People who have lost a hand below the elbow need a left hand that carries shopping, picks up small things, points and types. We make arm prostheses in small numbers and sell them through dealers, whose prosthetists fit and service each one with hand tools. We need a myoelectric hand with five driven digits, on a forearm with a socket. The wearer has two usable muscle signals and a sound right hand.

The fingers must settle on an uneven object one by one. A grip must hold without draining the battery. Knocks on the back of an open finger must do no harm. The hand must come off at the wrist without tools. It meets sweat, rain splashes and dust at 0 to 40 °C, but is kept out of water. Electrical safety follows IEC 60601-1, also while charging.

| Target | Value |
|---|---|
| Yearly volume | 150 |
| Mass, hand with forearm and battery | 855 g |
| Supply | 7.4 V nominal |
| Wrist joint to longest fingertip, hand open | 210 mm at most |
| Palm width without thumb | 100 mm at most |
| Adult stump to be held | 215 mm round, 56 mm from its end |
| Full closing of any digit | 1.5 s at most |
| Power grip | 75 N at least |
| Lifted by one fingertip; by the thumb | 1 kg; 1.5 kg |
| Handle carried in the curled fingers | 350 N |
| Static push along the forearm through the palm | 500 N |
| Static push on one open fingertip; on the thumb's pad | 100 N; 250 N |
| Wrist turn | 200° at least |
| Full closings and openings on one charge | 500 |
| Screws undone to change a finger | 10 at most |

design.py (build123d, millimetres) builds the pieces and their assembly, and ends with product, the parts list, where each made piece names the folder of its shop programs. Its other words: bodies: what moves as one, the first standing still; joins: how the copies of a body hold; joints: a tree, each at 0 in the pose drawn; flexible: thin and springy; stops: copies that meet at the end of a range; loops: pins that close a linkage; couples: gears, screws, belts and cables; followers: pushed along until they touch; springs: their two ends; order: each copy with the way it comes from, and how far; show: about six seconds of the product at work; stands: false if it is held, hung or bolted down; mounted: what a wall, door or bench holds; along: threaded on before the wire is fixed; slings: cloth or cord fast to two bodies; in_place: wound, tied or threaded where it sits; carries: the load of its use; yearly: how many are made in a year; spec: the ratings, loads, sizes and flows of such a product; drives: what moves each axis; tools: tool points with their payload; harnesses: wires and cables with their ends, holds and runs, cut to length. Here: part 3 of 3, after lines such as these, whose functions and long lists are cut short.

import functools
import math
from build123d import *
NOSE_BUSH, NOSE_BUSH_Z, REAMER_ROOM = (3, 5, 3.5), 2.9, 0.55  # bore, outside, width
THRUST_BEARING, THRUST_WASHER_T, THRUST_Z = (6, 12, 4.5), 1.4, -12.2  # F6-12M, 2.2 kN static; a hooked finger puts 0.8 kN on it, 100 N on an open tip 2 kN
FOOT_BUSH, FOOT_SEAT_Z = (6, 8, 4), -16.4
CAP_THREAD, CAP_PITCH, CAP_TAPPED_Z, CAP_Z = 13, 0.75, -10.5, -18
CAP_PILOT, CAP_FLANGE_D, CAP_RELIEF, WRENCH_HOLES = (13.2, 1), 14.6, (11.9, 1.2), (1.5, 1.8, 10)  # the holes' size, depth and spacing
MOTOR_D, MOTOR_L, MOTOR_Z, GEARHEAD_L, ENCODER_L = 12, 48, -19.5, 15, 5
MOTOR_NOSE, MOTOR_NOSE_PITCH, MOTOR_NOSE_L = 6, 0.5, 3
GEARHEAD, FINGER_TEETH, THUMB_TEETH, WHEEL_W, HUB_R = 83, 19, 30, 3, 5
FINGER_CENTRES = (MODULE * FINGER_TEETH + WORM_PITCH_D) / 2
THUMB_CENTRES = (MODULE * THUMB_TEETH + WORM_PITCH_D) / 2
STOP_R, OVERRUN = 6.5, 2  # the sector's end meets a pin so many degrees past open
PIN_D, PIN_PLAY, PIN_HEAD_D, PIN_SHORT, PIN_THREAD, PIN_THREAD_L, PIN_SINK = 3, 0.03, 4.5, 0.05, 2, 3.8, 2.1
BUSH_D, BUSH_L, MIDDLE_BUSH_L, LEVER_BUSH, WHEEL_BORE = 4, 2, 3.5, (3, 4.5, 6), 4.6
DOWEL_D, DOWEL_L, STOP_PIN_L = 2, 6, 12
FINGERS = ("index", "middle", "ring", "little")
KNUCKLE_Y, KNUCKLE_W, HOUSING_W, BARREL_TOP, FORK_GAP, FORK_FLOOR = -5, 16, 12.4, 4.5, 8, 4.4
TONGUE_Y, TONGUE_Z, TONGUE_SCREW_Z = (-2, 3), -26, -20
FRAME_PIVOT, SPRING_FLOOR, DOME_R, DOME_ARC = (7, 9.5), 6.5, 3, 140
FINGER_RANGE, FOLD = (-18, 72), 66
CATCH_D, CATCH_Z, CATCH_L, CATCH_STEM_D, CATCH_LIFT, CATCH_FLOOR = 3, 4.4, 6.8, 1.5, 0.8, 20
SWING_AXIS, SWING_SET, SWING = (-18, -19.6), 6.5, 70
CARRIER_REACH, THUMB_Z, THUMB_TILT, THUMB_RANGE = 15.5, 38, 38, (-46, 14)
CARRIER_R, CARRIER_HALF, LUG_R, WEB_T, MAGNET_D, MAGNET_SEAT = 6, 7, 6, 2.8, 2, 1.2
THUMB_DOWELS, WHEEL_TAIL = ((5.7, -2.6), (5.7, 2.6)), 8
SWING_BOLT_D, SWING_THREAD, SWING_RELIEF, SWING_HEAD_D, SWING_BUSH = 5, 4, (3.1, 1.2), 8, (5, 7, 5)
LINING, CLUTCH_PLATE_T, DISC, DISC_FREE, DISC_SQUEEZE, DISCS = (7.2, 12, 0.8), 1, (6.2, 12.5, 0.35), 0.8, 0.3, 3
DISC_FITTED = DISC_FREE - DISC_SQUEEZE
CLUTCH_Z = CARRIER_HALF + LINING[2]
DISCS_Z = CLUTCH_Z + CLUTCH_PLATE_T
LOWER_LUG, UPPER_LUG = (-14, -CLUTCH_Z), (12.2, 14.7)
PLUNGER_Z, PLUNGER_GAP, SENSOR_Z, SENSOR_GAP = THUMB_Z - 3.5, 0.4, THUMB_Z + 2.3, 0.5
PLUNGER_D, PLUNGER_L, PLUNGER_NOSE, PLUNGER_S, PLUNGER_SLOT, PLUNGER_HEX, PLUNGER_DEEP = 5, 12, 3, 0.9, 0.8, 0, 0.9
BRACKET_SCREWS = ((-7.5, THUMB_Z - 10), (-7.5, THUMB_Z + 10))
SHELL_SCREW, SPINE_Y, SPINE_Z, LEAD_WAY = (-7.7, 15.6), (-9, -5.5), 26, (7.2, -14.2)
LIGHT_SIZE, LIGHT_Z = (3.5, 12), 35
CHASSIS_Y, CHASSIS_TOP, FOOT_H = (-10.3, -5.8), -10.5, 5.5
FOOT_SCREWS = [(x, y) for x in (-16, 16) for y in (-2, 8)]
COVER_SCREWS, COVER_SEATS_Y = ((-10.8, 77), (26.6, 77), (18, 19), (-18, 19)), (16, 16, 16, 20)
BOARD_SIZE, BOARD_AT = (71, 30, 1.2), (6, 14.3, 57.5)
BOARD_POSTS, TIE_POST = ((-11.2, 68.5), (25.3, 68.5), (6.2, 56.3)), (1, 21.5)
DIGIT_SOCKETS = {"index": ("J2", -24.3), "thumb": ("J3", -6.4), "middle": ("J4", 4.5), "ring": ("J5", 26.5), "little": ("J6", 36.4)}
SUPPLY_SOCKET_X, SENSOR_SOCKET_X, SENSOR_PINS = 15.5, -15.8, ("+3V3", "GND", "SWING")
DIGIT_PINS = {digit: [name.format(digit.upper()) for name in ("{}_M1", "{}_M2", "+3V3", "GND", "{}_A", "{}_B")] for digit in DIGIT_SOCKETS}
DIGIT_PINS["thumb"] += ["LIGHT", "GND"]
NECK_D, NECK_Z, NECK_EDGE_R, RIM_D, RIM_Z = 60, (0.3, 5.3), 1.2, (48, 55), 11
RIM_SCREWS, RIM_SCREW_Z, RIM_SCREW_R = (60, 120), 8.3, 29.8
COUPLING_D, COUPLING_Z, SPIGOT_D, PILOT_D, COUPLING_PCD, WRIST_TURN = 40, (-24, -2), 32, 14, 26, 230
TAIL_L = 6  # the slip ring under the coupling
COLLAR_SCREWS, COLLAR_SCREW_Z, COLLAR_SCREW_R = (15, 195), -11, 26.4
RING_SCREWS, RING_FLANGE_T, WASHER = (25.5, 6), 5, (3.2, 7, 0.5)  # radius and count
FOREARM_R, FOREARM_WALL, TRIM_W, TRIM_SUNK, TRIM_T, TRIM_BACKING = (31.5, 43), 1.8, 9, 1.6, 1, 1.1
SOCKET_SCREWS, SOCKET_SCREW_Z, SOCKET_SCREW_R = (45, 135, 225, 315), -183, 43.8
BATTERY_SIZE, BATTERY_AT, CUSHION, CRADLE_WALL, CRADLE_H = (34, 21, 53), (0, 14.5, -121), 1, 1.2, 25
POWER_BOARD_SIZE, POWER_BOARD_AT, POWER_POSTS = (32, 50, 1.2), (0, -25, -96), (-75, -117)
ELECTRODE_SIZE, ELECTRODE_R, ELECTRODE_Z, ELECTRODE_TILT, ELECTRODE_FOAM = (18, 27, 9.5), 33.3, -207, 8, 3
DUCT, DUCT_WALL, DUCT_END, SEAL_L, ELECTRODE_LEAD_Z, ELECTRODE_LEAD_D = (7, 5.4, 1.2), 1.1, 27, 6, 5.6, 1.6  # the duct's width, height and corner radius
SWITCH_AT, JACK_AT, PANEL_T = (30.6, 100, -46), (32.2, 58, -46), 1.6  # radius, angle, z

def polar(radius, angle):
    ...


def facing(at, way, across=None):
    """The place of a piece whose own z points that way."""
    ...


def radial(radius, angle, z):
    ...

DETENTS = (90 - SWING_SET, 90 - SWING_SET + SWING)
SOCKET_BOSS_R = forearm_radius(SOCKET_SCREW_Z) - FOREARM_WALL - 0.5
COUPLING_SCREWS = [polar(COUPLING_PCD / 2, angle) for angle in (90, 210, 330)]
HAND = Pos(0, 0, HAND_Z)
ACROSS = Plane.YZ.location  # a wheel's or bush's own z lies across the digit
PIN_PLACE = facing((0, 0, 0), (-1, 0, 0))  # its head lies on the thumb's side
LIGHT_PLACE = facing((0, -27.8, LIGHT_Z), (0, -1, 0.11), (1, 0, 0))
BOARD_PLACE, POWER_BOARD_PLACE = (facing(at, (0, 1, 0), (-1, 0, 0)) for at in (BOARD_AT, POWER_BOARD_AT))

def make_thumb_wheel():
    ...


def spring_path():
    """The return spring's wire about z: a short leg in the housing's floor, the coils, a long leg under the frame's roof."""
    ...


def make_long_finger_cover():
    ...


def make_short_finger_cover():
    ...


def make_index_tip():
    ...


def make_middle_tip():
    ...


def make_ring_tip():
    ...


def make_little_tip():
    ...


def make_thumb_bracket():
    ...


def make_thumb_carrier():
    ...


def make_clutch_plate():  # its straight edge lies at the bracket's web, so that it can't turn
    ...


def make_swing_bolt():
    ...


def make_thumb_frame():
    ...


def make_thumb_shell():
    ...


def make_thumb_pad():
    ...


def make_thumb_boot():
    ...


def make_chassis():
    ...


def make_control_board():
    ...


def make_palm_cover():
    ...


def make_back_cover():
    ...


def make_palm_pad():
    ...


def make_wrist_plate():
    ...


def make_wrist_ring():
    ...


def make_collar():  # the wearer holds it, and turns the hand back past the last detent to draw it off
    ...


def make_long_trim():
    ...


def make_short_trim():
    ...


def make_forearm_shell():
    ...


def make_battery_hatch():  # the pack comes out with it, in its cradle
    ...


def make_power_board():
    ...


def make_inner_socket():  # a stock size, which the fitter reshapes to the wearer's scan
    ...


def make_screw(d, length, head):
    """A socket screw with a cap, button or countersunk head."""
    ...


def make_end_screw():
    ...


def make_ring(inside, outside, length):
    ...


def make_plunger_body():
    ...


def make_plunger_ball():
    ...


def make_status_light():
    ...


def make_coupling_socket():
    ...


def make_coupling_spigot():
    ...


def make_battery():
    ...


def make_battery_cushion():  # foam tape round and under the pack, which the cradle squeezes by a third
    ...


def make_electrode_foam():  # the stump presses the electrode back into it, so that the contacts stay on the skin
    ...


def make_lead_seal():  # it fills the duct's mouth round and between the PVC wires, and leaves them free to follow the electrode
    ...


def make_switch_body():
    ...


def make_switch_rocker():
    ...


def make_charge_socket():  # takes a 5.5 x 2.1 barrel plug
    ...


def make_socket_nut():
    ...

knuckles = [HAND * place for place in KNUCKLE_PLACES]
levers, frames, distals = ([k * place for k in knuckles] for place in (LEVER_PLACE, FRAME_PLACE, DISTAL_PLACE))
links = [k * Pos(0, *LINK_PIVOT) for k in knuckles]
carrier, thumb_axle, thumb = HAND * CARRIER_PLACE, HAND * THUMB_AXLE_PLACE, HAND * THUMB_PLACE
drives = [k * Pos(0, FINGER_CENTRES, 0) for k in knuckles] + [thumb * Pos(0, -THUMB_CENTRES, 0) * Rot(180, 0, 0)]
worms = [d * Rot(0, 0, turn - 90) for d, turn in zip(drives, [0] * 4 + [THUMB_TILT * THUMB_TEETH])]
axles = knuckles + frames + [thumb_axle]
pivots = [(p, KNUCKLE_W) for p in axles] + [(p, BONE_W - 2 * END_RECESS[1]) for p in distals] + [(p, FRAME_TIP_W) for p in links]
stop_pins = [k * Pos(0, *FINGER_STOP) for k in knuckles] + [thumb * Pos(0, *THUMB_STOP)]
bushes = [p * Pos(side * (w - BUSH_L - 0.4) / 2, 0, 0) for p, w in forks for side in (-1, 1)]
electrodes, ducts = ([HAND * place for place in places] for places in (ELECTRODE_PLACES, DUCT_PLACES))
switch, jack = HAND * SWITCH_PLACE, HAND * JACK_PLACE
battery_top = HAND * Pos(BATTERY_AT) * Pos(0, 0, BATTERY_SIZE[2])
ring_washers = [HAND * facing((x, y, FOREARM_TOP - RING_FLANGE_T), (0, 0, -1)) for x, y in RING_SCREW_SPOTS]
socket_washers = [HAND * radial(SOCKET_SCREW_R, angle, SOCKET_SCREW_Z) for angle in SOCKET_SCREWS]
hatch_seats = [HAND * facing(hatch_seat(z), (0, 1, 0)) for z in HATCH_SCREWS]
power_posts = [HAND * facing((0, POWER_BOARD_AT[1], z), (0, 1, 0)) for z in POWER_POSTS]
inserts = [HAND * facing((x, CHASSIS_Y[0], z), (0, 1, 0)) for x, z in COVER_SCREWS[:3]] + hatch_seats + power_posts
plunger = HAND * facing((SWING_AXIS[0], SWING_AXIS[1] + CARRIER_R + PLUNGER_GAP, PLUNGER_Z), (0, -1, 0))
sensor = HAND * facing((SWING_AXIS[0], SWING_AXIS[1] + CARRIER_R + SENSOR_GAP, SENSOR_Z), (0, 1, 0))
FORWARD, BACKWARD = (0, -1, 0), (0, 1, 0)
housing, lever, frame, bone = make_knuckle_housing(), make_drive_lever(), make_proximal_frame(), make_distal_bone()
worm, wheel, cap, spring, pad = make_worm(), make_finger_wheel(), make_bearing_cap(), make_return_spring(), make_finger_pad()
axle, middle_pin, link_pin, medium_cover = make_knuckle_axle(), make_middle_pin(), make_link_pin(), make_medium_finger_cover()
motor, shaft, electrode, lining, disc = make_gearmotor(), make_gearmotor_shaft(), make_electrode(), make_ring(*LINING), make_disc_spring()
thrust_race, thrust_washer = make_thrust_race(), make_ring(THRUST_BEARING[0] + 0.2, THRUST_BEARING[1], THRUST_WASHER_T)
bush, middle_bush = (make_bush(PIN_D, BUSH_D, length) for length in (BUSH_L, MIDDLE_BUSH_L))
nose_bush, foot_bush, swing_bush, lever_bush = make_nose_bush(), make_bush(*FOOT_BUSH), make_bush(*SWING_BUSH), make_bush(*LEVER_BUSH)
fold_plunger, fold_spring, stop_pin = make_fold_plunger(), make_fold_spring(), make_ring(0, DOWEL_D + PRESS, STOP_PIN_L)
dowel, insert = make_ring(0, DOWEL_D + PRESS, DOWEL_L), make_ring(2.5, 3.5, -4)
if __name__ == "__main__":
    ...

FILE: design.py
    end_screw, finger_screw, coupling_screw = make_end_screw(), make_screw(3, 8, "sunk"), make_screw(3, 10, "sunk")
    board_screw, cover_screw, button_screw = make_screw(2, 5, "cap"), make_screw(2.5, 30, "cap"), make_screw(2.5, 6, "button")
    bracket_screw, wrist_screw, socket_screw = make_screw(3, 8, "cap"), make_screw(3, 10, "cap"), make_screw(3, 8, "button")
    washer, socket_insert, foam, seal = make_ring(*WASHER), make_ring(3, 4, -4), make_electrode_foam(), make_lead_seal()
    assembly = Compound(children=[
        HAND * make_forearm_shell(),  # Forearm shell-1
        HAND * make_long_trim(),  # Long trim-1
        HAND * make_short_trim(),  # Short trim-1
        HAND * make_inner_socket(),  # Inner socket-1
        *[HAND * radial(SOCKET_BOSS_R, angle, SOCKET_SCREW_Z) * socket_insert for angle in SOCKET_SCREWS],  # Socket insert
        *[place * washer for place in ring_washers + socket_washers],  # Washer
        *[place * Pos(0, 0, WASHER[2]) * socket_screw for place in socket_washers],  # Socket screw
        *[place * Pos(0, 0, WASHER[2]) * wrist_screw for place in ring_washers],  # Ring screw
        HAND * POWER_BOARD_PLACE * make_power_board(),  # Power board-1
        *[place * Pos(0, 0, POWER_BOARD_SIZE[2]) * button_screw for place in power_posts],  # Power board screw
        HAND * make_battery_hatch(),  # Battery hatch-1
        *[place * Pos(0, 0, FOREARM_WALL) * button_screw for place in hatch_seats],  # Hatch screw
        HAND * Pos(BATTERY_AT) * make_battery(),  # Battery-1
        HAND * Pos(BATTERY_AT) * make_battery_cushion(),  # Battery cushion-1
        *[place * electrode for place in electrodes],  # Electrode
        *[place * foam for place in electrodes],  # Electrode foam
        *[place * seal for place in ducts],  # Lead seal
        switch * make_switch_body(),  # Switch body-1
        switch * make_switch_rocker(),  # Switch rocker-1
        jack * make_charge_socket(),  # Charge socket-1
        jack * Pos(0, 0, -PANEL_T - 2) * make_socket_nut(),  # Socket nut-1
        HAND * make_wrist_ring(),  # Wrist ring-1
        HAND * make_collar(),  # Collar-1
        HAND * make_coupling_socket(),  # Coupling socket-1
        HAND * make_coupling_spigot(),  # Coupling spigot-1
        *[HAND * radial(COLLAR_SCREW_R, angle, COLLAR_SCREW_Z) * wrist_screw for angle in COLLAR_SCREWS],  # Collar screw
        HAND * make_wrist_plate(),  # Wrist plate-1
        *[HAND * Pos(x, y, NECK_Z[1]) * coupling_screw for x, y in COUPLING_SCREWS],  # Coupling screw
        HAND * make_chassis(),  # Chassis-1
        *[HAND * Pos(x, y, NECK_Z[1] + FOOT_H) * wrist_screw for x, y in FOOT_SCREWS],  # Foot screw
        HAND * BOARD_PLACE * make_control_board(),  # Control board-1
        *[HAND * facing((x, BOARD_AT[1] + BOARD_SIZE[2], z), BACKWARD) * board_screw for x, z in BOARD_POSTS],  # Board screw
        HAND * make_palm_cover(),  # Palm cover-1
        HAND * make_palm_pad(),  # Palm pad-1
        HAND * make_back_cover(),  # Back cover-1
        *[place * insert for place in inserts],  # Insert
        *[HAND * facing((x, y, z), BACKWARD) * cover_screw for (x, z), y in zip(COVER_SCREWS, COVER_SEATS_Y)],  # Cover screw
        *[HAND * radial(RIM_SCREW_R, angle, RIM_SCREW_Z) * button_screw for angle in RIM_SCREWS],  # Rim screw
        *[place * housing for place in knuckles],  # Knuckle housing
        *[place * facing((0, CHASSIS_Y[0] - KNUCKLE_Y, TONGUE_SCREW_Z), FORWARD) * finger_screw for place in knuckles],  # Finger screw
        *[place * worm for place in worms],  # Worm
        *[place * Pos(0, 0, NOSE_BUSH_Z) * nose_bush for place in drives],  # Nose bush
        *[place * Pos(0, 0, THRUST_Z) * thrust_race for place in drives],  # Thrust bearing race
        *[place * Pos(0, 0, THRUST_Z) * thrust_washer for place in drives],  # Thrust bearing washer
        *[place * Pos(0, 0, FOOT_SEAT_Z) * foot_bush for place in drives],  # Foot bush
        *[place * cap for place in drives],  # Bearing cap
        *[place * Pos(0, 0, MOTOR_Z) * motor for place in drives],  # Gearmotor
        *[place * Pos(0, 0, MOTOR_Z) * shaft for place in worms],  # Gearmotor shaft
        *[place * ACROSS * wheel for place in knuckles],  # Finger wheel
        *[place * lever for place in levers],  # Drive lever
        *[place * ACROSS * Pos(0, 0, -LEVER_BUSH[2] / 2) * lever_bush for place in levers],  # Lever bush
        *[place * Pos(0, 0, CATCH_Z) * fold_plunger for place in levers],  # Fold plunger
        *[place * Pos(0, 0, CATCH_Z + CATCH_L) * fold_spring for place in levers],  # Fold spring
        *[place * ACROSS * Pos(0, 0, -STOP_PIN_L / 2) * stop_pin for place in stop_pins],  # Stop pin
        *[place * pad for place in levers],  # Finger pad
        *[place * frame for place in frames],  # Proximal frame
        *[place * Pos(0, *FRAME_PIVOT) * ACROSS * spring for place in knuckles],  # Return spring
        *[place * bone for place in distals],  # Distal bone
        distals[1] * make_long_finger_cover(),  # Long finger cover-1
        *[distals[k] * medium_cover for k in (0, 2)],  # Medium finger cover
        distals[3] * make_short_finger_cover(),  # Short finger cover-1
        distals[0] * make_index_tip(),  # Index tip-1
        distals[1] * make_middle_tip(),  # Middle tip-1
        distals[2] * make_ring_tip(),  # Ring tip-1
        distals[3] * make_little_tip(),  # Little tip-1
        *[place * PIN_PLACE * axle for place in axles],  # Knuckle axle
        *[place * PIN_PLACE * middle_pin for place in distals],  # Middle pin
        *[place * PIN_PLACE * link_pin for place in links],  # Link pin
        *[place * facing((width / 2, 0, 0), (1, 0, 0)) * end_screw for place, width in pivots],  # End screw
        *[place * ACROSS * Pos(0, 0, -BUSH_L / 2) * bush for place in bushes],  # Pivot bush
        *[place * ACROSS * Pos(0, 0, -MIDDLE_BUSH_L / 2) * middle_bush for place in distals],  # Middle bush
        HAND * make_thumb_bracket(),  # Thumb bracket-1
        *[HAND * facing((x, CHASSIS_Y[0] - WEB_T, z), FORWARD) * bracket_screw for x, z in BRACKET_SCREWS],  # Bracket screw
        carrier * make_swing_bolt(),  # Swing bolt-1
        carrier * make_thumb_carrier(),  # Thumb carrier-1
        *[carrier * facing((0, 0, side * CARRIER_HALF), (0, 0, -side)) * swing_bush for side in (-1, 1)],  # Swing bush
        *[carrier * facing((0, 0, side * CARRIER_HALF), (0, 0, side)) * lining for side in (-1, 1)],  # Friction washer

        HAND * Pos(*SWING_AXIS, THUMB_Z + CLUTCH_Z) * make_clutch_plate(),  # Clutch plate-1
        *[carrier * facing((0, 0, DISCS_Z + (k + k % 2) * DISC_FITTED), (0, 0, (-1) ** k)) * disc for k in range(DISCS)],  # Disc spring
        plunger * make_plunger_body(),  # Plunger body-1
        plunger * make_plunger_ball(),  # Plunger ball-1
        carrier * radial(CARRIER_R - MAGNET_SEAT, DETENTS[0], SENSOR_Z - THUMB_Z) * make_ring(0, MAGNET_D, 1),  # Magnet-1
        sensor * make_ring(0, 4, 8),  # Hall sensor-1
        thumb_axle * ACROSS * make_thumb_wheel(),  # Thumb wheel-1
        *[thumb_axle * ACROSS * Pos(y, z, -DOWEL_L / 2) * dowel for y, z in THUMB_DOWELS],  # Drive pin
        thumb * make_thumb_frame(),  # Thumb frame-1
        thumb * make_thumb_shell(),  # Thumb shell-1
        thumb * make_thumb_pad(),  # Thumb pad-1
        thumb * LIGHT_PLACE * make_status_light(),  # Status light-1
        *[thumb * facing((side * (HOUSING_W / 2 + 1.8), *SHELL_SCREW), (side, 0, 0)) * button_screw for side in (-1, 1)],  # Shell screw
        HAND * make_thumb_boot(),  # Thumb boot-1
    ])


# ---------------------------------------------------------------- the product
def spot(place, *point):
    return [round(v, 4) for v in (place * Pos(*point or (0, 0, 0))).position]


def heading(place, *vector):
    return [round(v, 6) for v in ((place * Pos(*vector)).position - place.position).normalized()]


def shift(place, way, length):
    return [length * v for v in heading(place, *way)]


def copies(name, *numbers):
    return [f"{name}-{n}" for n in numbers]


def numbered(n, *names):
    return [f"{name}-{n}" for name in names]


def made(material, finish, *names, **more):
    return {name: {"folder": name.lower().replace(" ", "_"), "material": material, "finish": finish, **more} for name in names}


def bought(name, material, finish, grams, *threads):
    return {"bought": name, "material": material, "finish": finish, "grams": grams, **({"threads": list(threads)} if threads else {})}


def thread(male, d, pitch, start, end):
    return {"male": male, "d": d, "pitch": pitch, "from": list(start), "to": list(end)}


def hinge(name, on, moves, place, axis=(1, 0, 0), **more):
    return {"name": name, "type": "hinge", "on": on, "moves": moves, "at": spot(place), "axis": heading(place, *axis), **more}


def put(names, place, way, travel):
    return {"put": [names] if isinstance(names, str) else names, "from": heading(place, *way), "travel": travel}


def group(name, first, *steps):
    return {"group": name, "steps": [{"put": [first]}, *steps]}


def bushed(fork, place):
    return [put(f"Pivot bush-{2 * fork - 1}", place, (-1, 0, 0), 5), put(f"Pivot bush-{2 * fork}", place, (1, 0, 0), 5)]


def pinned(pin, screw, place):
    return [put(pin, place, (-1, 0, 0), 18), put(f"End screw-{screw}", place, (1, 0, 0), 6)]


def drive_steps(n):
    place = drives[n - 1]
    return [put(f"Nose bush-{n}", place, DOWN, 34),
            group(f"worm {n}", f"Worm-{n}", put(numbered(n, "Thrust bearing race", "Thrust bearing washer"), place, DOWN, 10)), put(f"@worm {n}", place, DOWN, 34),
            group(f"cap {n}", f"Bearing cap-{n}", put(f"Foot bush-{n}", place, UP, 6)), put(f"@cap {n}", place, DOWN, 18),
            put(numbered(n, "Gearmotor", "Gearmotor shaft"), place, DOWN, 18)]


def finger_steps(n):
    place, lever, distal, name = knuckles[n - 1], levers[n - 1], distals[n - 1], FINGERS[n - 1]
    wheel_in = {**put(f"Finger wheel-{n}", place, (0, 1, -0.12), 14), "aside": {f"Fold plunger-{n}": shift(lever, UP, CATCH_LIFT - 0.1)}}
    return [group(name, f"Knuckle housing-{n}", *bushed(n, place), *drive_steps(n),
                  group(f"{name} lever", f"Drive lever-{n}", put(f"Middle bush-{n}", place, (1, 0, 0), 5),
                        put(f"Fold spring-{n}", lever, DOWN, 26), put(f"Fold plunger-{n}", lever, DOWN, 26), wheel_in,
                        put(f"Lever bush-{n}", place, (1, 0, 0), 9), put(f"Finger pad-{n}", lever, FORWARD, 10)),
                  put(f"@{name} lever", place, FORWARD, 16), *pinned(f"Knuckle axle-{n}", n, place), put(f"Stop pin-{n}", place, (1, 0, 0), 14),
                  group(f"{name} distal", f"Distal bone-{n}", *bushed(n + 5, place), put(TIPS[n - 1], distal, UP, 25), put(COVERS[n - 1], distal, BACKWARD, 12)),
                  put(f"@{name} distal", distal, UP, 14), *pinned(f"Middle pin-{n}", n + 9, place),
                  put(f"Return spring-{n}", place, UP, 12), put(f"Proximal frame-{n}", place, BACKWARD, 30),
                  *pinned(f"Knuckle axle-{n + 4}", n + 4, place), *pinned(f"Link pin-{n}", n + 13, place)),
            put(f"@{name}", place, UP, 75), put(f"Finger screw-{n}", place, FORWARD, 10)]


def wire_end(on, by, place, at, out, **more):
    return {"on": on, "by": by, "at": spot(place, *at), "out": heading(place, *out), "row": heading(place, 1, 0, 0), **more}


def taped(on, place, at, along):
    return {"by": "tape", "on": on, "at": spot(place, *at), "along": heading(place, *along)}


def tied(on, place, at, along, **more):
    return {"tie": on, "at": spot(place, *at), "along": heading(place, *along), **more}


def digit_harness(n, name):
    """Motor and encoder of one digit, to its socket on the board."""
    colours = ("red", "blue", "orange", "black", "yellow", "white")
    return {"name": f"{name.capitalize()} lead", "after": "Finger screw-4",
            "ends": {"motor": wire_end(f"Gearmotor-{n}", "lead", drives[n - 1], (0, -2, MOTOR_Z - MOTOR_L), DOWN, pitch=1),
                     "board": {"board": "Control board-1", "ref": DIGIT_SOCKETS[name][0], "keyed": "marked with its digit"}},
            "runs": [["motor", LEADS[name], "board"]],
            "wires": [[net, f"motor.{pin}", f"board.{pin}", f"AWG30 silicone {colour}", MOTOR_AMPS if pin < 3 else 0.005]
                      for pin, (net, colour) in enumerate(zip(DIGIT_PINS[name], colours), 1)]}


def thumb_harness():
    """It takes up the light's wires, runs straight down the motor, and passes the end of the flexion axle in a slack loop under the boot."""
    harness = digit_harness(5, "thumb")
    harness["after"], pinned_on = "Gearmotor-5", "End screw-9"
    harness["ends"]["board"].update(after=pinned_on)
    harness["ends"].update(light=wire_end("Status light-1", "lead", thumb * LIGHT_PLACE, (0, LIGHT_SIZE[1] / 2, -3), BACKWARD, pitch=1))
    harness["holds"] = {"top": taped("Gearmotor-5", thumb, (*LEAD_WAY, 46), DOWN), "neck": taped("Gearmotor-5", thumb, (*LEAD_WAY, 29), DOWN),
                        "post": tied("Chassis-1", HAND, (TIE_POST[0], -2, TIE_POST[1] + 4.5), BACKWARD, after=pinned_on)}
    harness["runs"] = [["motor", LEADS["thumb"], spot(thumb, 0, -11, 73), spot(thumb, 1, -7.8, 62), "top", 17, "neck"],
                       ["light", 44, spot(thumb, 3, -22, 55), spot(thumb, 6.5, -17, 59), "top"],
                       ["neck", 92, spot(thumb, 8.5, -10, 7), spot(thumb, 9.8, 0, 0), spot(HAND, -7, -18, 44), "post"],
                       {"via": ["post", 42, spot(HAND, -3, 12, 28), "board"], "cover": "sleeve"}]
    for pin, (end, colour) in enumerate((("light.1", "violet"), ("light.2", "black")), 7):
        harness["wires"].append([DIGIT_PINS["thumb"][pin - 1], end, f"board.{pin}", f"AWG30 silicone {colour}", 0.005])
    return harness


def lead(name, after, end, socket, way, *wires, **more):
    """The wires (net, size, amps) of one unit, pin for pin to its socket on a board."""
    return {"name": name, "after": after, "ends": {"unit": end, "board": socket}, "runs": [{"via": ["unit", *way, "board"], "cover": "twisted"}],
            "wires": [[net, f"unit.{pin}", f"board.{pin}", size, amps] for pin, (net, size, amps) in enumerate(wires, 1)], **more}


def power_socket(ref, **more):
    return {"board": "Power board-1", "ref": ref, **more}


def electrode_harness(n, side):
    end = wire_end(f"Electrode-{n}", "lead", electrodes[n - 1], (0, ELECTRODE_SIZE[1] / 2, ELECTRODE_LEAD_Z), BACKWARD, pitch=1)
    return lead(f"Electrode {n}", "Electrode-2", end, power_socket(f"J{4 + n}", keyed="marked open and close", after="Socket screw-4"), [10.5, "seal", 17, "dome", 105],
                ("+5V", "AWG28 flex red", 0.001), ("GND", "AWG28 flex black", 0.001), (f"EMG{n}", "AWG28 flex grey", 0.001),
                holds={"seal": {"by": f"Lead seal-{n}", "at": spot(ducts[n - 1], 0, 0, SEAL_L / 2), "along": heading(ducts[n - 1], *DOWN), "after": f"Lead seal-{n}"},
                       "dome": taped("Inner socket-1", HAND, (side * 31.9, 0, -165), (-side * 0.2, 0, 1))})


def drive_body(n):
    return numbered(n, "Nose bush", "Thrust bearing washer", "Foot bush", "Bearing cap", "Gearmotor")


def fork_bushes(fork):
    return copies("Pivot bush", 2 * fork - 1, 2 * fork)


UP, DOWN = (0, 0, 1), (0, 0, -1)
DIGITS = list(enumerate((*FINGERS, "thumb"), 1))
LEADS = {"index": 34, "middle": 32, "ring": 36, "little": 36, "thumb": 38}  # free length from each motor
TIPS = numbered(1, "Index tip", "Middle tip", "Ring tip", "Little tip")
COVERS = ["Medium finger cover-1", "Long finger cover-1", "Medium finger cover-2", "Short finger cover-1"]
DISC_STACK = copies("Disc spring", *range(1, DISCS + 1))
GEARMOTOR = "coreless DC gear motor 12 x 48, 7.4 V 4 W, 20000 rpm, 2.45 mN m rated at 0.7 A, planetary 83:1, 3 mm shaft with two flats, with two-channel magnetic encoder"
COUPLING = "prosthetic quick-disconnect wrist, ball lock freed by a turn past the end of its range, with rotation detent brake 1.5 N m and four-way coaxial slip ring connector 6 A"
SWITCH, PLUNGER = "snap-in rocker switch 21 x 15, on-off, 6 A", "ball plunger M5 x 12, slot, steel, 6 to 12 N"
BRIGHT, GLOSS, MATT, RUBBER = "aluminium", "#08080a paint", "#1c1e22 plastic", "#1f2226 rubber"
# A motor gives 3.5 mN m at its bridge's limit of 1 A; the gearhead passes 73% and the greased worm in its bushes 40%.
WORM_TORQUE, WORM_SPEED, MOTOR_AMPS, SUPPLY_AMPS = 0.0035 * GEARHEAD * 0.73 * 0.4, 20000 * 6 / GEARHEAD, 0.7, 3.5

bodies = {
    "forearm": ["Forearm shell-1"],
    "rocker": ["Switch rocker-1"],
    "palm": [*numbered(1, "Coupling spigot", "Wrist plate", "Chassis", "Control board", "Palm cover", "Palm pad", "Back cover", "Thumb bracket",
                       "Swing bolt", "Clutch plate", "Plunger body", "Hall sensor"), *DISC_STACK,
             *[c for name, count in (("Coupling screw", 3), ("Foot screw", 4), ("Board screw", 3), ("Insert", 3), ("Cover screw", 4), ("Rim screw", 2),
                                     ("Bracket screw", 2), ("Knuckle housing", 4), ("Finger screw", 4), ("Return spring", 4), ("Stop pin", 4),
                                     ("Knuckle axle", 4), ("End screw", 4))
               for c in copies(name, *range(1, count + 1))],
             *[c for n in range(1, 5) for c in drive_body(n) + fork_bushes(n)]],
    "detent ball": ["Plunger ball-1"],
    "thumb carrier": [*numbered(1, "Thumb carrier", "Thumb wheel", "Magnet"), *copies("Swing bush", 1, 2), *copies("Friction washer", 1, 2),
                      *copies("Drive pin", 1, 2), *fork_bushes(5)],
    "thumb": [*numbered(1, "Thumb frame", "Thumb shell", "Thumb pad", "Thumb boot", "Status light"), *copies("Shell screw", 1, 2),
              *numbered(9, "Knuckle axle", "End screw"), "Stop pin-5", *drive_body(5)],
}
joints = [
    hinge("wrist", "forearm", "palm", HAND, UP, range=[-WRIST_TURN / 2, WRIST_TURN / 2], holds_by=["Coupling socket-1", "Coupling spigot-1"]),
    hinge("power", "forearm", "rocker", switch, range=[0, 20], holds_by=["Switch body-1", "Switch rocker-1"]),
    hinge("thumb swing", "palm", "thumb carrier", carrier, DOWN, range=[0, SWING], holds_by=["Friction washer-2", "Clutch plate-1"]),  # the detent only marks its ends
    {"name": "detent", "type": "slide", "on": "palm", "moves": "detent ball", "at": spot(plunger), "axis": BACKWARD, "range": [0, PLUNGER_S]},
    hinge("thumb", "thumb carrier", "thumb", thumb_axle, range=[THUMB_RANGE[0], THUMB_RANGE[1] + OVERRUN]),
]
joins = [
    *[[c, "Forearm shell-1", "glue"] for c in numbered(1, "Long trim", "Short trim")],
    *[[f"Electrode foam-{n}", c, "glue"] for n in (1, 2) for c in (f"Electrode-{n}", "Inner socket-1")],
    *[[c, "Inner socket-1", "glue"] for c in copies("Lead seal", 1, 2)],
    ["Battery cushion-1", "Battery-1", "glue"], ["Battery cushion-1", "Battery hatch-1", "press"],
    ["Switch body-1", "Forearm shell-1", "snap"], ["Palm pad-1", "Palm cover-1", "glue"], ["Thumb boot-1", "Thumb shell-1", "snap"],
    ["Thumb boot-1", "Palm cover-1", "glue"],
    *[[c, "Palm cover-1", "press"] for c in copies("Insert", 1, 2, 3)],  # knurled and melted in
    *[[c, "Forearm shell-1", "press"] for c in copies("Insert", 4, 5, 6, 7)], *[[c, "Inner socket-1", "press"] for c in copies("Socket insert", 1, 2, 3, 4)],
    *[[c, "Thumb carrier-1", "press"] for c in (*copies("Swing bush", 1, 2), *copies("Drive pin", 1, 2), *fork_bushes(5))],
    *[[c, "Thumb wheel-1", "press"] for c in copies("Drive pin", 1, 2)],
    *[[c, "Thumb carrier-1", "glue"] for c in ("Magnet-1", *copies("Friction washer", 1, 2))], ["Hall sensor-1", "Chassis-1", "glue"],
    ["Stop pin-5", "Thumb frame-1", "press"], ["Thumb pad-1", "Thumb shell-1", "glue"], ["Status light-1", "Thumb shell-1", "glue"],
]
pins = [*copies("Knuckle axle", *range(1, 10)), *copies("Middle pin", 1, 2, 3, 4), *copies("Link pin", 1, 2, 3, 4)]
locked = [("Swing bolt-1", "Thumb bracket-1"), ("Plunger body-1", "Chassis-1"), *[(f"End screw-{n}", pin) for n, pin in enumerate(pins, 1)],
          *[numbered(n, "Finger screw", "Knuckle housing") for n in range(1, 5)]]
for n, name in DIGITS[:4]:
    bodies[f"{name} wheel"] = [f"Finger wheel-{n}"]
    bodies[f"{name} lever"] = numbered(n, "Drive lever", "Finger pad", "Lever bush", "Middle bush", "Fold spring")
    bodies[f"{name} plunger"] = [f"Fold plunger-{n}"]
    bodies[f"{name} frame"] = [*numbered(n, "Proximal frame", "Link pin"), *numbered(n + 4, "Knuckle axle", "End screw"), f"End screw-{n + 13}"]
    bodies[f"{name} distal"] = [*numbered(n, "Distal bone", "Middle pin"), TIPS[n - 1], COVERS[n - 1], f"End screw-{n + 9}", *fork_bushes(n + 5)]
    joints += [hinge(name, "palm", f"{name} wheel", knuckles[n - 1], range=[FINGER_RANGE[0] - OVERRUN, FINGER_RANGE[1]]),
               hinge(f"{name} fold", f"{name} wheel", f"{name} lever", knuckles[n - 1], range=[0, FOLD]),
               {"name": f"{name} catch", "type": "slide", "on": f"{name} lever", "moves": f"{name} plunger", "at": spot(levers[n - 1], 0, 0, CATCH_Z),
                "axis": heading(levers[n - 1], *UP), "range": [0, CATCH_LIFT]},
               hinge(f"{name} curl", f"{name} lever", f"{name} distal", distals[n - 1]),
               hinge(f"{name} link", "palm", f"{name} frame", frames[n - 1])]
    joins += [*[[c, f"Drive lever-{n}", "press"] for c in numbered(n, "Lever bush", "Middle bush")], [*numbered(n, "Stop pin", "Knuckle housing"), "press"],
              *[[c, f"Knuckle housing-{n}", "press"] for c in fork_bushes(n)], *[[c, f"Distal bone-{n}", "press"] for c in fork_bushes(n + 5)],
              [f"Finger pad-{n}", f"Drive lever-{n}", "glue"], [TIPS[n - 1], f"Distal bone-{n}", "glue"], [COVERS[n - 1], f"Distal bone-{n}", "glue"]]
for n, name in DIGITS:
    bodies[f"{name} worm"] = numbered(n, "Worm", "Thrust bearing race", "Gearmotor shaft")
    joints.append(hinge(f"{name} worm", "thumb" if name == "thumb" else "palm", f"{name} worm", drives[n - 1], UP))
    case = "Thumb frame-1" if name == "thumb" else f"Knuckle housing-{n}"
    joins += [[f"Nose bush-{n}", case, "press"], [*numbered(n, "Foot bush", "Bearing cap"), "press"]]
    joins.append([*numbered(n, "Thrust bearing race", "Worm"), "glue"])  # a ring this thin bears no press fit
    locked += [(f"Bearing cap-{n}", case), numbered(n, "Gearmotor", "Bearing cap")]
joins += [[*pair, "glue"] for pair in locked]  # thread locker of medium strength, which a key undoes
teeth = {name: THUMB_TEETH if name == "thumb" else FINGER_TEETH for _, name in DIGITS}
# VBAT: battery, 7.4 V, cut off at 6 A; on the power board through a 5 A fuse, the switch and the charge interlock; through the wrist coupling to J1.
# Charging: a medical 12 V adapter, a 1.5 A fuse, a diode, and a 1 A, 8.4 V charger that reads the pack's thermistor; it turns off hand and electrodes.
# +5V: VBAT through a 50 mA resettable fuse and a regulator on the power board; both electrodes, 1 mA each.
# VM: VBAT behind the control board's fuse; bridges U2 (thumb J3, index J2), U3 (middle J4) and U4 (ring J5, little J6), 0.7 A a motor, chopped at 1 A.
# +3V3: regulator U5, 250 mA; controller, five encoders (J2 to J6), light (J3), swing sensor (J7). The worms need no brakes; the switch stops all drives.
PLUS, MINUS = "AWG22 silicone red", "AWG22 silicone black"
WRIST_WIRES = (("VBAT", PLUS, SUPPLY_AMPS), ("GND", MINUS, SUPPLY_AMPS), ("EMG1", "AWG26 silicone grey", 0.001), ("EMG2", "AWG26 silicone white", 0.001))
harnesses = [
    *[digit_harness(n, name) for n, name in DIGITS[:4]], thumb_harness(), electrode_harness(1, 1), electrode_harness(2, -1),
    lead("Sensor lead", "Board screw-3", wire_end("Hall sensor-1", "lead", sensor, (0, 0, 8), UP, pitch=1), {"board": "Control board-1", "ref": "J7"},
         [45, spot(HAND, -12, -1, 34), spot(HAND, -13, 10, 29)], *[(net, f"AWG30 silicone {colour}", 0.005) for net, colour in zip(SENSOR_PINS, ("orange", "black", "green"))]),
    lead("Wrist lead", "Board screw-3", wire_end("Coupling spigot-1", "lead", HAND, (0, 2, NECK_Z[1]), UP, pitch=2), {"board": "Control board-1", "ref": "J1"},
         [43], *WRIST_WIRES),
    lead("Coupling lead", "Coupling socket-1", wire_end("Coupling socket-1", "lead", HAND, (0, 0, COUPLING_Z[0] - TAIL_L), DOWN, pitch=2), power_socket("J3"),
         [66], *WRIST_WIRES),
    lead("Switch lead", "Switch body-1", wire_end("Switch body-1", "solder", switch, (0, 0, -17), DOWN, pins={"1": spot(switch, 0, -3.5, -17), "2": spot(switch, 0, 3.5, -17)}),
         power_socket("J2"), [70], ("FUSED", PLUS, SUPPLY_AMPS), ("SWITCHED", PLUS, SUPPLY_AMPS)),
    lead("Charge lead", "Socket nut-1", wire_end("Charge socket-1", "solder", jack, (0, 0, -13), DOWN, pitch=4), power_socket("J4"),
         [105, spot(HAND, 0, -4, -95)], ("CHARGE", "AWG24 silicone red", 1), ("GND", "AWG24 silicone black", 1)),
    lead("Battery lead", "Collar screw-2", wire_end("Battery-1", "lead", battery_top, (-10, -5, 0), UP, pitch=2), power_socket("J1"),
         [110, spot(HAND, -18, 0, -58), spot(HAND, -20, -6, -85), spot(HAND, 0, -3, -104)],
         ("CELL", PLUS, SUPPLY_AMPS), ("GND", MINUS, SUPPLY_AMPS), ("NTC", "AWG26 silicone yellow", 0.001)),
]
spring_tips = [(Pos(0, *FRAME_PIVOT) * ACROSS * Pos(tip)).position for tip in (spring_path()[0] @ 0, spring_path()[2] @ 1)]

product = {
    "name": "Myoelectric prosthetic left hand with forearm",
    "yearly": 150,
    "pieces": {
        **made("PA12", GLOSS, "Forearm shell", "Battery hatch", "Back cover", "Thumb shell", "Long finger cover", "Medium finger cover", "Short finger cover"),
        **made("PA12", MATT, "Palm cover", "Inner socket"),
        **made("PA12", "#282b30 plastic", "Collar"),
        **made("PA12", "#c4c8cc paint", "Long trim", "Short trim", flexible=True),
        **made("rubber NBR", RUBBER, "Palm pad", "Thumb pad", "Thumb boot"),
        **made("silicone", RUBBER, "Finger pad", "Index tip", "Middle tip", "Ring tip", "Little tip"),
        **made("aluminium 6061-T6", BRIGHT, "Chassis", "Wrist ring"),
        **made("aluminium 6061-T6", "black anodised", "Wrist plate"),
        **made("aluminium 7075-T6", BRIGHT, "Drive lever", "Thumb carrier"),
        **made("aluminium 7075-T6", "#74787e anodised", "Distal bone"),
        **made("aluminium 7075-T6", BRIGHT, "Knuckle housing",
               threads=[thread(False, CAP_THREAD, CAP_PITCH, (0, FINGER_CENTRES, CAP_Z), (0, FINGER_CENTRES, CAP_TAPPED_Z))]),
        **made("aluminium 7075-T6", BRIGHT, "Thumb frame",
               threads=[thread(False, CAP_THREAD, CAP_PITCH, (0, -THUMB_CENTRES, -CAP_Z), (0, -THUMB_CENTRES, -CAP_TAPPED_Z))]),
        **made("aluminium 7075-T6", BRIGHT, "Thumb bracket",
               threads=[thread(False, SWING_THREAD, 0.7, (*SWING_AXIS, THUMB_Z + LOWER_LUG[1]), (*SWING_AXIS, THUMB_Z + LOWER_LUG[0]))]),
        **made("stainless steel 420", "steel", "Proximal frame"),  # hardened and tempered; 100 N on an open fingertip pulls it with 860 N
        **made("stainless steel 304", "stainless steel", "Clutch plate"),
        **made("stainless steel 420", "stainless steel", "Knuckle axle", "Middle pin", "Link pin", "Fold plunger"),
        **made("stainless steel 420", "stainless steel", "Swing bolt",
               threads=[thread(True, SWING_THREAD, 0.7, (0, 0, LOWER_LUG[1] - SWING_RELIEF[1]), (0, 0, LOWER_LUG[0]))]),
        **made("aluminium 7075-T6", BRIGHT, "Bearing cap",
               threads=[thread(True, CAP_THREAD, CAP_PITCH, (0, 0, CAP_Z + CAP_PILOT[1] + CAP_RELIEF[1]), (0, 0, THRUST_Z))]),
        **made("alloy steel 42CrMo4", "steel", "Worm"),
        **made("phosphor bronze", "bronze", "Finger wheel", "Thumb wheel"),
        **made("stainless spring steel 301", "stainless steel", "Return spring", flexible=True),
        **made("spring steel", "steel", "Fold spring"),
        **made("FR4", "green plastic", "Control board", "Power board"),
        "Gearmotor": bought(GEARMOTOR, "steel", "steel", 27, thread(True, MOTOR_NOSE, MOTOR_NOSE_PITCH, (0, 0, 0), (0, 0, MOTOR_NOSE_L))),
        "Gearmotor shaft": bought(GEARMOTOR, "steel", "steel", 0.36),
        **{f"Thrust bearing {ring}": bought("thrust ball bearing F6-12M, 6 x 12 x 4.5", "bearing steel", "steel", grams) for ring, grams in (("race", 1.35), ("washer", 0.85))},
        "Foot bush": bought("wrapped composite bush 6 x 8 x 4", "steel, lined with bronze and PTFE", "steel", 0.65),
        "Nose bush": bought("flanged sintered bronze bush 3 x 5 x 3.5, flange 6.5 x 1, oiled", "sintered bronze", "bronze", 0.38),
        "Lever bush": bought("wrapped composite bush 3 x 4.5 x 6", "steel, lined with bronze and PTFE", "steel", 0.39),
        "Pivot bush": bought("solid bronze bush 3 x 4 x 2, CuSn8, greased", "phosphor bronze", "bronze", 0.1),
        "Middle bush": bought("solid bronze bush 3 x 4 x 3.5, CuSn8, greased", "phosphor bronze", "bronze", 0.17),
        "Swing bush": bought("wrapped composite bush 5 x 7 x 5", "steel, lined with bronze and PTFE", "steel", 0.69),
        "Friction washer": bought("friction washer 7.2 x 12 x 0.8, sintered metal lining, dry", "sintered bronze", "bronze", 0.3),
        "Disc spring": {**bought("disc spring DIN 2093 C, 12.5 x 6.2 x 0.35, 151 N", "spring steel 51CrV4", "blackened steel", 0.25), "flexible": True},
        "Drive pin": bought("hardened dowel pin 2 m6 x 6, steel, ISO 8734", "hardened steel, 60 HRC", "steel", 0.15),
        "Stop pin": bought("hardened dowel pin 2 m6 x 12, steel, ISO 8734", "hardened steel, 60 HRC", "steel", 0.3),
        "End screw": bought("socket screw M2 x 3 with extra low flat head 4 x 0.5", "stainless steel", "stainless steel", 0.1,
                            thread(True, PIN_THREAD, 0.4, (0, 0, 0), (0, 0, -3))),
        "Plunger body": bought(PLUNGER, "mild steel", "blackened steel", 1.4, thread(True, 5, 0.8, (0, 0, -12), (0, 0, 0))),
        "Plunger ball": bought(PLUNGER, "hardened steel", "hardened steel", 0.11),
        "Hall sensor": bought("Hall switch in a 4 x 8 barrel with leads, 3.3 V 3 mA", "PBT", "black plastic", 0.4),
        "Status light": bought("LED light bar 3.5 x 12 with leads, white, 3 V 5 mA", "acrylic", "white plastic", 0.3),
        "Coupling socket": bought(COUPLING, "stainless steel", "stainless steel", 48, *[
            thread(False, 3, 0.5, (*polar(COUPLING_D / 2, angle), COLLAR_SCREW_Z), (*polar(SPIGOT_D / 2, angle), COLLAR_SCREW_Z)) for angle in COLLAR_SCREWS]),
        "Coupling spigot": bought(COUPLING, "stainless steel", "blackened steel", 42, *[
            thread(False, 3, 0.5, (x, y, NECK_Z[0]), (x, y, NECK_Z[0] - 7)) for x, y in COUPLING_SCREWS]),
        "Battery": bought("lithium polymer battery pack 2S, 7.4 V 2 Ah, with protection 6 A, balancer, thermistor and lead", "lithium polymer", "blue plastic", 80),
        "Battery cushion": bought("self-adhesive foam tape 25 x 1.5", "foam", "grey rubber", 0.8),
        "Electrode": bought("sealed myoelectric skin electrode with amplifier 27 x 18 x 9.5, 5 V 1 mA", "ABS", "grey plastic", 4.5),
        "Electrode foam": bought("soft closed-cell foam pad 25 x 15 x 3, adhesive on both sides", "foam", "grey rubber", 0.15),
        "Lead seal": bought("potting resin, two-part polyurethane, skin-safe", "polyurethane", "black plastic", 0.24),
        "Switch body": bought(SWITCH, "PA6", "black plastic", 3),
        "Switch rocker": bought(SWITCH, "PC", "black plastic", 0.6),
        "Socket nut": bought("panel nut M8 x 1, 11 across flats", "brass", "nickel", 0.9, thread(False, 8, 1, (0, 0, 0), (0, 0, 2))),
        **{name: {"bought": size} for name, size in (
            ("Charge socket", "JACK 5.5x2.1"), ("Magnet", "MAGNET 2x1"), ("Insert", "INSERT M2.5x4"),
            ("Finger screw", "ISO10642 M3x8"), ("Coupling screw", "ISO10642 M3x10"), ("Board screw", "ISO4762 M2x5"),
            ("Cover screw", "ISO4762 M2.5x30"), ("Rim screw", "ISO7380 M2.5x6"), ("Shell screw", "ISO7380 M2.5x6"), ("Bracket screw", "ISO4762 M3x8"),
            ("Foot screw", "ISO4762 M3x10"), ("Collar screw", "ISO4762 M3x10"), ("Ring screw", "ISO4762 M3x10"), ("Washer", "ISO7089 M3"),
            ("Socket screw", "ISO7380 M3x8"), ("Socket insert", "INSERT M3x4"), ("Hatch screw", "ISO7380 M2.5x6"), ("Power board screw", "ISO7380 M2.5x6"))},
    },
    "bodies": bodies,
    "joins": joins,
    "joints": joints,
    "loops": [{"between": [f"{name} frame", f"{name} distal"], "at": spot(place), "axis": heading(place, 1, 0, 0)} for name, place in zip(FINGERS, links)],
    "couples": [{"follows": f"{name} worm", "drive": name, "ratio": teeth[name] * (1 if name == "thumb" else -1),
                 "between": [f"Worm-{n}", "Thumb wheel-1" if name == "thumb" else f"Finger wheel-{n}"]} for n, name in DIGITS],
    "stops": [*[{"joint": f"{name} fold", "at": 0, "between": numbered(n, "Drive lever", "Finger wheel")} for n, name in DIGITS[:4]],
              *[{"joint": name, "at": FINGER_RANGE[0] - OVERRUN, "between": numbered(n, "Finger wheel", "Stop pin")} for n, name in DIGITS[:4]],
              {"joint": "thumb", "at": THUMB_RANGE[1] + OVERRUN, "between": ["Stop pin-5", "Thumb wheel-1"]},
              *[{"joint": "thumb swing", "at": at, "between": numbered(1, "Thumb carrier", "Thumb bracket")} for at in (0, SWING)]],
    "followers": [{"joint": "detent", "between": ["Plunger ball-1", "Thumb carrier-1"], "toward": -1},
                  *[{"joint": f"{name} fold", "between": numbered(n, "Drive lever", "Finger wheel"), "toward": -1} for n, name in DIGITS[:4]],
                  *[{"joint": f"{name} catch", "between": numbered(n, "Fold plunger", "Finger wheel"), "toward": -1} for n, name in DIGITS[:4]]],
    "springs": [{"copy": f"Return spring-{n}", "from": ["palm", spot(knuckles[n - 1], *spring_tips[0])],
                 "to": [f"{name} frame", spot(knuckles[n - 1], *spring_tips[1])]} for n, name in DIGITS[:4]]
    + [{"copy": f"Fold spring-{n}", "from": [f"{name} lever", spot(levers[n - 1], 0, 0, CATCH_FLOOR)],
        "to": [f"{name} plunger", spot(levers[n - 1], 0, 0, CATCH_Z + CATCH_L)]} for n, name in DIGITS[:4]],
    "slings": [["Thumb boot-1", "palm", "thumb"]],  # a bellows, fast on the thumb by its cuff and in the palm cover by its flange
    # After power-up, the first order to open runs each digit onto its stop pin at a third of the current; the encoders count from there.
    # Below a battery voltage, to be found by test, the controller takes only orders to open, so that a closed grip can still let go.
    "drives": [{"joint": name, "by": numbered(n, "Gearmotor", "Gearmotor shaft"), "rated": round(MOTOR_AMPS * WORM_TORQUE * teeth[name], 2),
                "peak": round(WORM_TORQUE * teeth[name], 1), "speed": round(WORM_SPEED / teeth[name])} for n, name in DIGITS],
    "harnesses": harnesses,
    "tools": [*[{"on": tip, "at": spot(place, 0, -9, 36), "payload_kg": 1} for tip, place in zip(TIPS, distals)],
              {"on": "Thumb pad-1", "at": spot(thumb, 0, -6, 75), "payload_kg": 1.5}],
    "order": [
        {"put": ["Forearm shell-1"]}, put("Long trim-1", HAND, (*polar(1, -20), 0), 40), put("Short trim-1", HAND, (*polar(1, -138), 0), 40),
        put(copies("Insert", 4, 5), HAND, BACKWARD, 8), put(copies("Insert", 6, 7), HAND, BACKWARD, 70), put("Wrist ring-1", HAND, UP, 12),
        put(copies("Washer", *range(1, 7)), HAND, DOWN, 160), put(copies("Ring screw", *range(1, 7)), HAND, DOWN, 170),
        put("Power board-1", HAND, BACKWARD, 70), put(copies("Power board screw", 1, 2), HAND, BACKWARD, 75),
        put("Charge socket-1", jack, UP, 18), put("Socket nut-1", jack, DOWN, 14), put(["Switch body-1", "Switch rocker-1"], switch, UP, 22),
        # The socket comes out by its four screws, once the electrodes are unplugged through the hatch.
        group("socket", "Inner socket-1", *[put(f"Socket insert-{n}", place, UP, 6) for n, place in enumerate(socket_washers, 1)],
              *[put(c, electrodes[n - 1], DOWN, 16) for n in (1, 2) for c in numbered(n, "Electrode foam", "Electrode")],
              *[{"put": [c], "in_place": "poured"} for c in copies("Lead seal", 1, 2)]),
        put("@socket", HAND, DOWN, 65), *[put(c, place, UP, 10) for n, place in enumerate(socket_washers, 1) for c in (f"Washer-{n + 6}", f"Socket screw-{n}")],
        put(["Coupling socket-1", "Coupling spigot-1"], HAND, UP, 30), put("Collar-1", HAND, UP, 30),
        *[put(f"Collar screw-{n}", HAND, (*polar(1, angle), 0), 17) for n, angle in enumerate(COLLAR_SCREWS, 1)],
        group("hatch", "Battery hatch-1", group("battery", "Battery-1", put("Battery cushion-1", HAND, DOWN, 28)), put("@battery", HAND, UP, 28)),
        put("@hatch", HAND, BACKWARD, 40), put(copies("Hatch screw", 1, 2), HAND, BACKWARD, 9),
        put("Wrist plate-1", HAND, UP, 10), put(copies("Coupling screw", 1, 2, 3), HAND, UP, 18),
        put("Chassis-1", HAND, UP, 10), put(copies("Foot screw", 1, 2, 3, 4), HAND, UP, 12),
        put("Thumb bracket-1", HAND, FORWARD, 10), put(copies("Bracket screw", 1, 2), HAND, FORWARD, 20),
        group("carrier", "Thumb carrier-1", put("Swing bush-1", carrier, DOWN, 6), put("Swing bush-2", carrier, UP, 6), *bushed(5, carrier),
              put("Friction washer-1", carrier, DOWN, 4), put("Friction washer-2", carrier, UP, 4),
              put("Magnet-1", carrier, (*polar(1, DETENTS[0]), 0), 5), put("Thumb wheel-1", carrier, FORWARD, 14), put(copies("Drive pin", 1, 2), carrier, (1, 0, 0), 9)),
        *[put(c, HAND, FORWARD, 14) for c in ("@carrier", "Clutch plate-1", *DISC_STACK)], put("Swing bolt-1", HAND, UP, 30),
        put(["Plunger body-1", "Plunger ball-1"], HAND, BACKWARD, 10), put("Hall sensor-1", HAND, BACKWARD, 10),
        put("Control board-1", HAND, BACKWARD, 10), put(copies("Board screw", 1, 2, 3), HAND, BACKWARD, 8),
        # A finger is changed with seven screws: the back cover's six, and its own, with the palm cover slid out along the thumb.
        *[step for n in range(1, 5) for step in finger_steps(n)],
        group("palm cover", "Palm cover-1", put(copies("Insert", 1, 2, 3), HAND, BACKWARD, 6), put("Palm pad-1", HAND, FORWARD, 10)),
        put("@palm cover", HAND, FORWARD, 70),
        group("thumb", "Thumb frame-1", *drive_steps(5),
              group("thumb shell", "Thumb shell-1", put("Thumb pad-1", thumb, BACKWARD, 26),
                    {"put": ["Status light-1"], "path": [shift(thumb * LIGHT_PLACE, DOWN, 13), shift(thumb, DOWN, 40)]}),
              put("@thumb shell", thumb, UP, 55), put("Shell screw-1", thumb, (-1, 0, 0), 12), put("Shell screw-2", thumb, (1, 0, 0), 12)),
        put("@thumb", thumb, FORWARD, 20), *pinned("Knuckle axle-9", 9, thumb), put("Stop pin-5", thumb, (-1, 0, 0), 14),
        {"put": ["Thumb boot-1"], "along": "Thumb shell-1"},  # stretched over the thumb, and its flange tucked in and bonded
        put("Back cover-1", HAND, BACKWARD, 45), put(copies("Cover screw", 1, 2, 3, 4), HAND, BACKWARD, 45),
        *[put(f"Rim screw-{n}", HAND, (*polar(1, angle), 0), 9) for n, angle in enumerate(RIM_SCREWS, 1)],
    ],
    "show": [
        {"move": {**dict.fromkeys(FINGERS, -17), "thumb": 8}, "seconds": 0.6},
        {"move": {"index": 18, "middle": 18, "ring": 60, "little": 60, "thumb": -21}, "seconds": 1.3},
        {"move": {**dict.fromkeys(FINGERS, 0), "thumb": 0, "wrist": -40}, "seconds": 1},
        {"move": {**dict.fromkeys(FINGERS, 60), "thumb swing": 12}, "seconds": 1},
        {"move": {"thumb": -26}, "seconds": 0.6},
        {"move": {"thumb": 0, "wrist": 25}, "seconds": 1},
        {"move": {**dict.fromkeys(FINGERS, 0), "thumb swing": 0, "wrist": 0}, "seconds": 1},
    ],
    "carries": [{"on": copies("Distal bone", 1, 2, 3, 4), "newtons": 350, "way": UP}],  # a handle hangs in the crook of the fingers, along the forearm
    "stands": False,
    "mounted": ["Inner socket-1"],
    "spec": {"grams": 855, "volts": 7.4, "loads": [{"on": "Chassis-1", "newtons": 500, "way": DOWN}]},
}
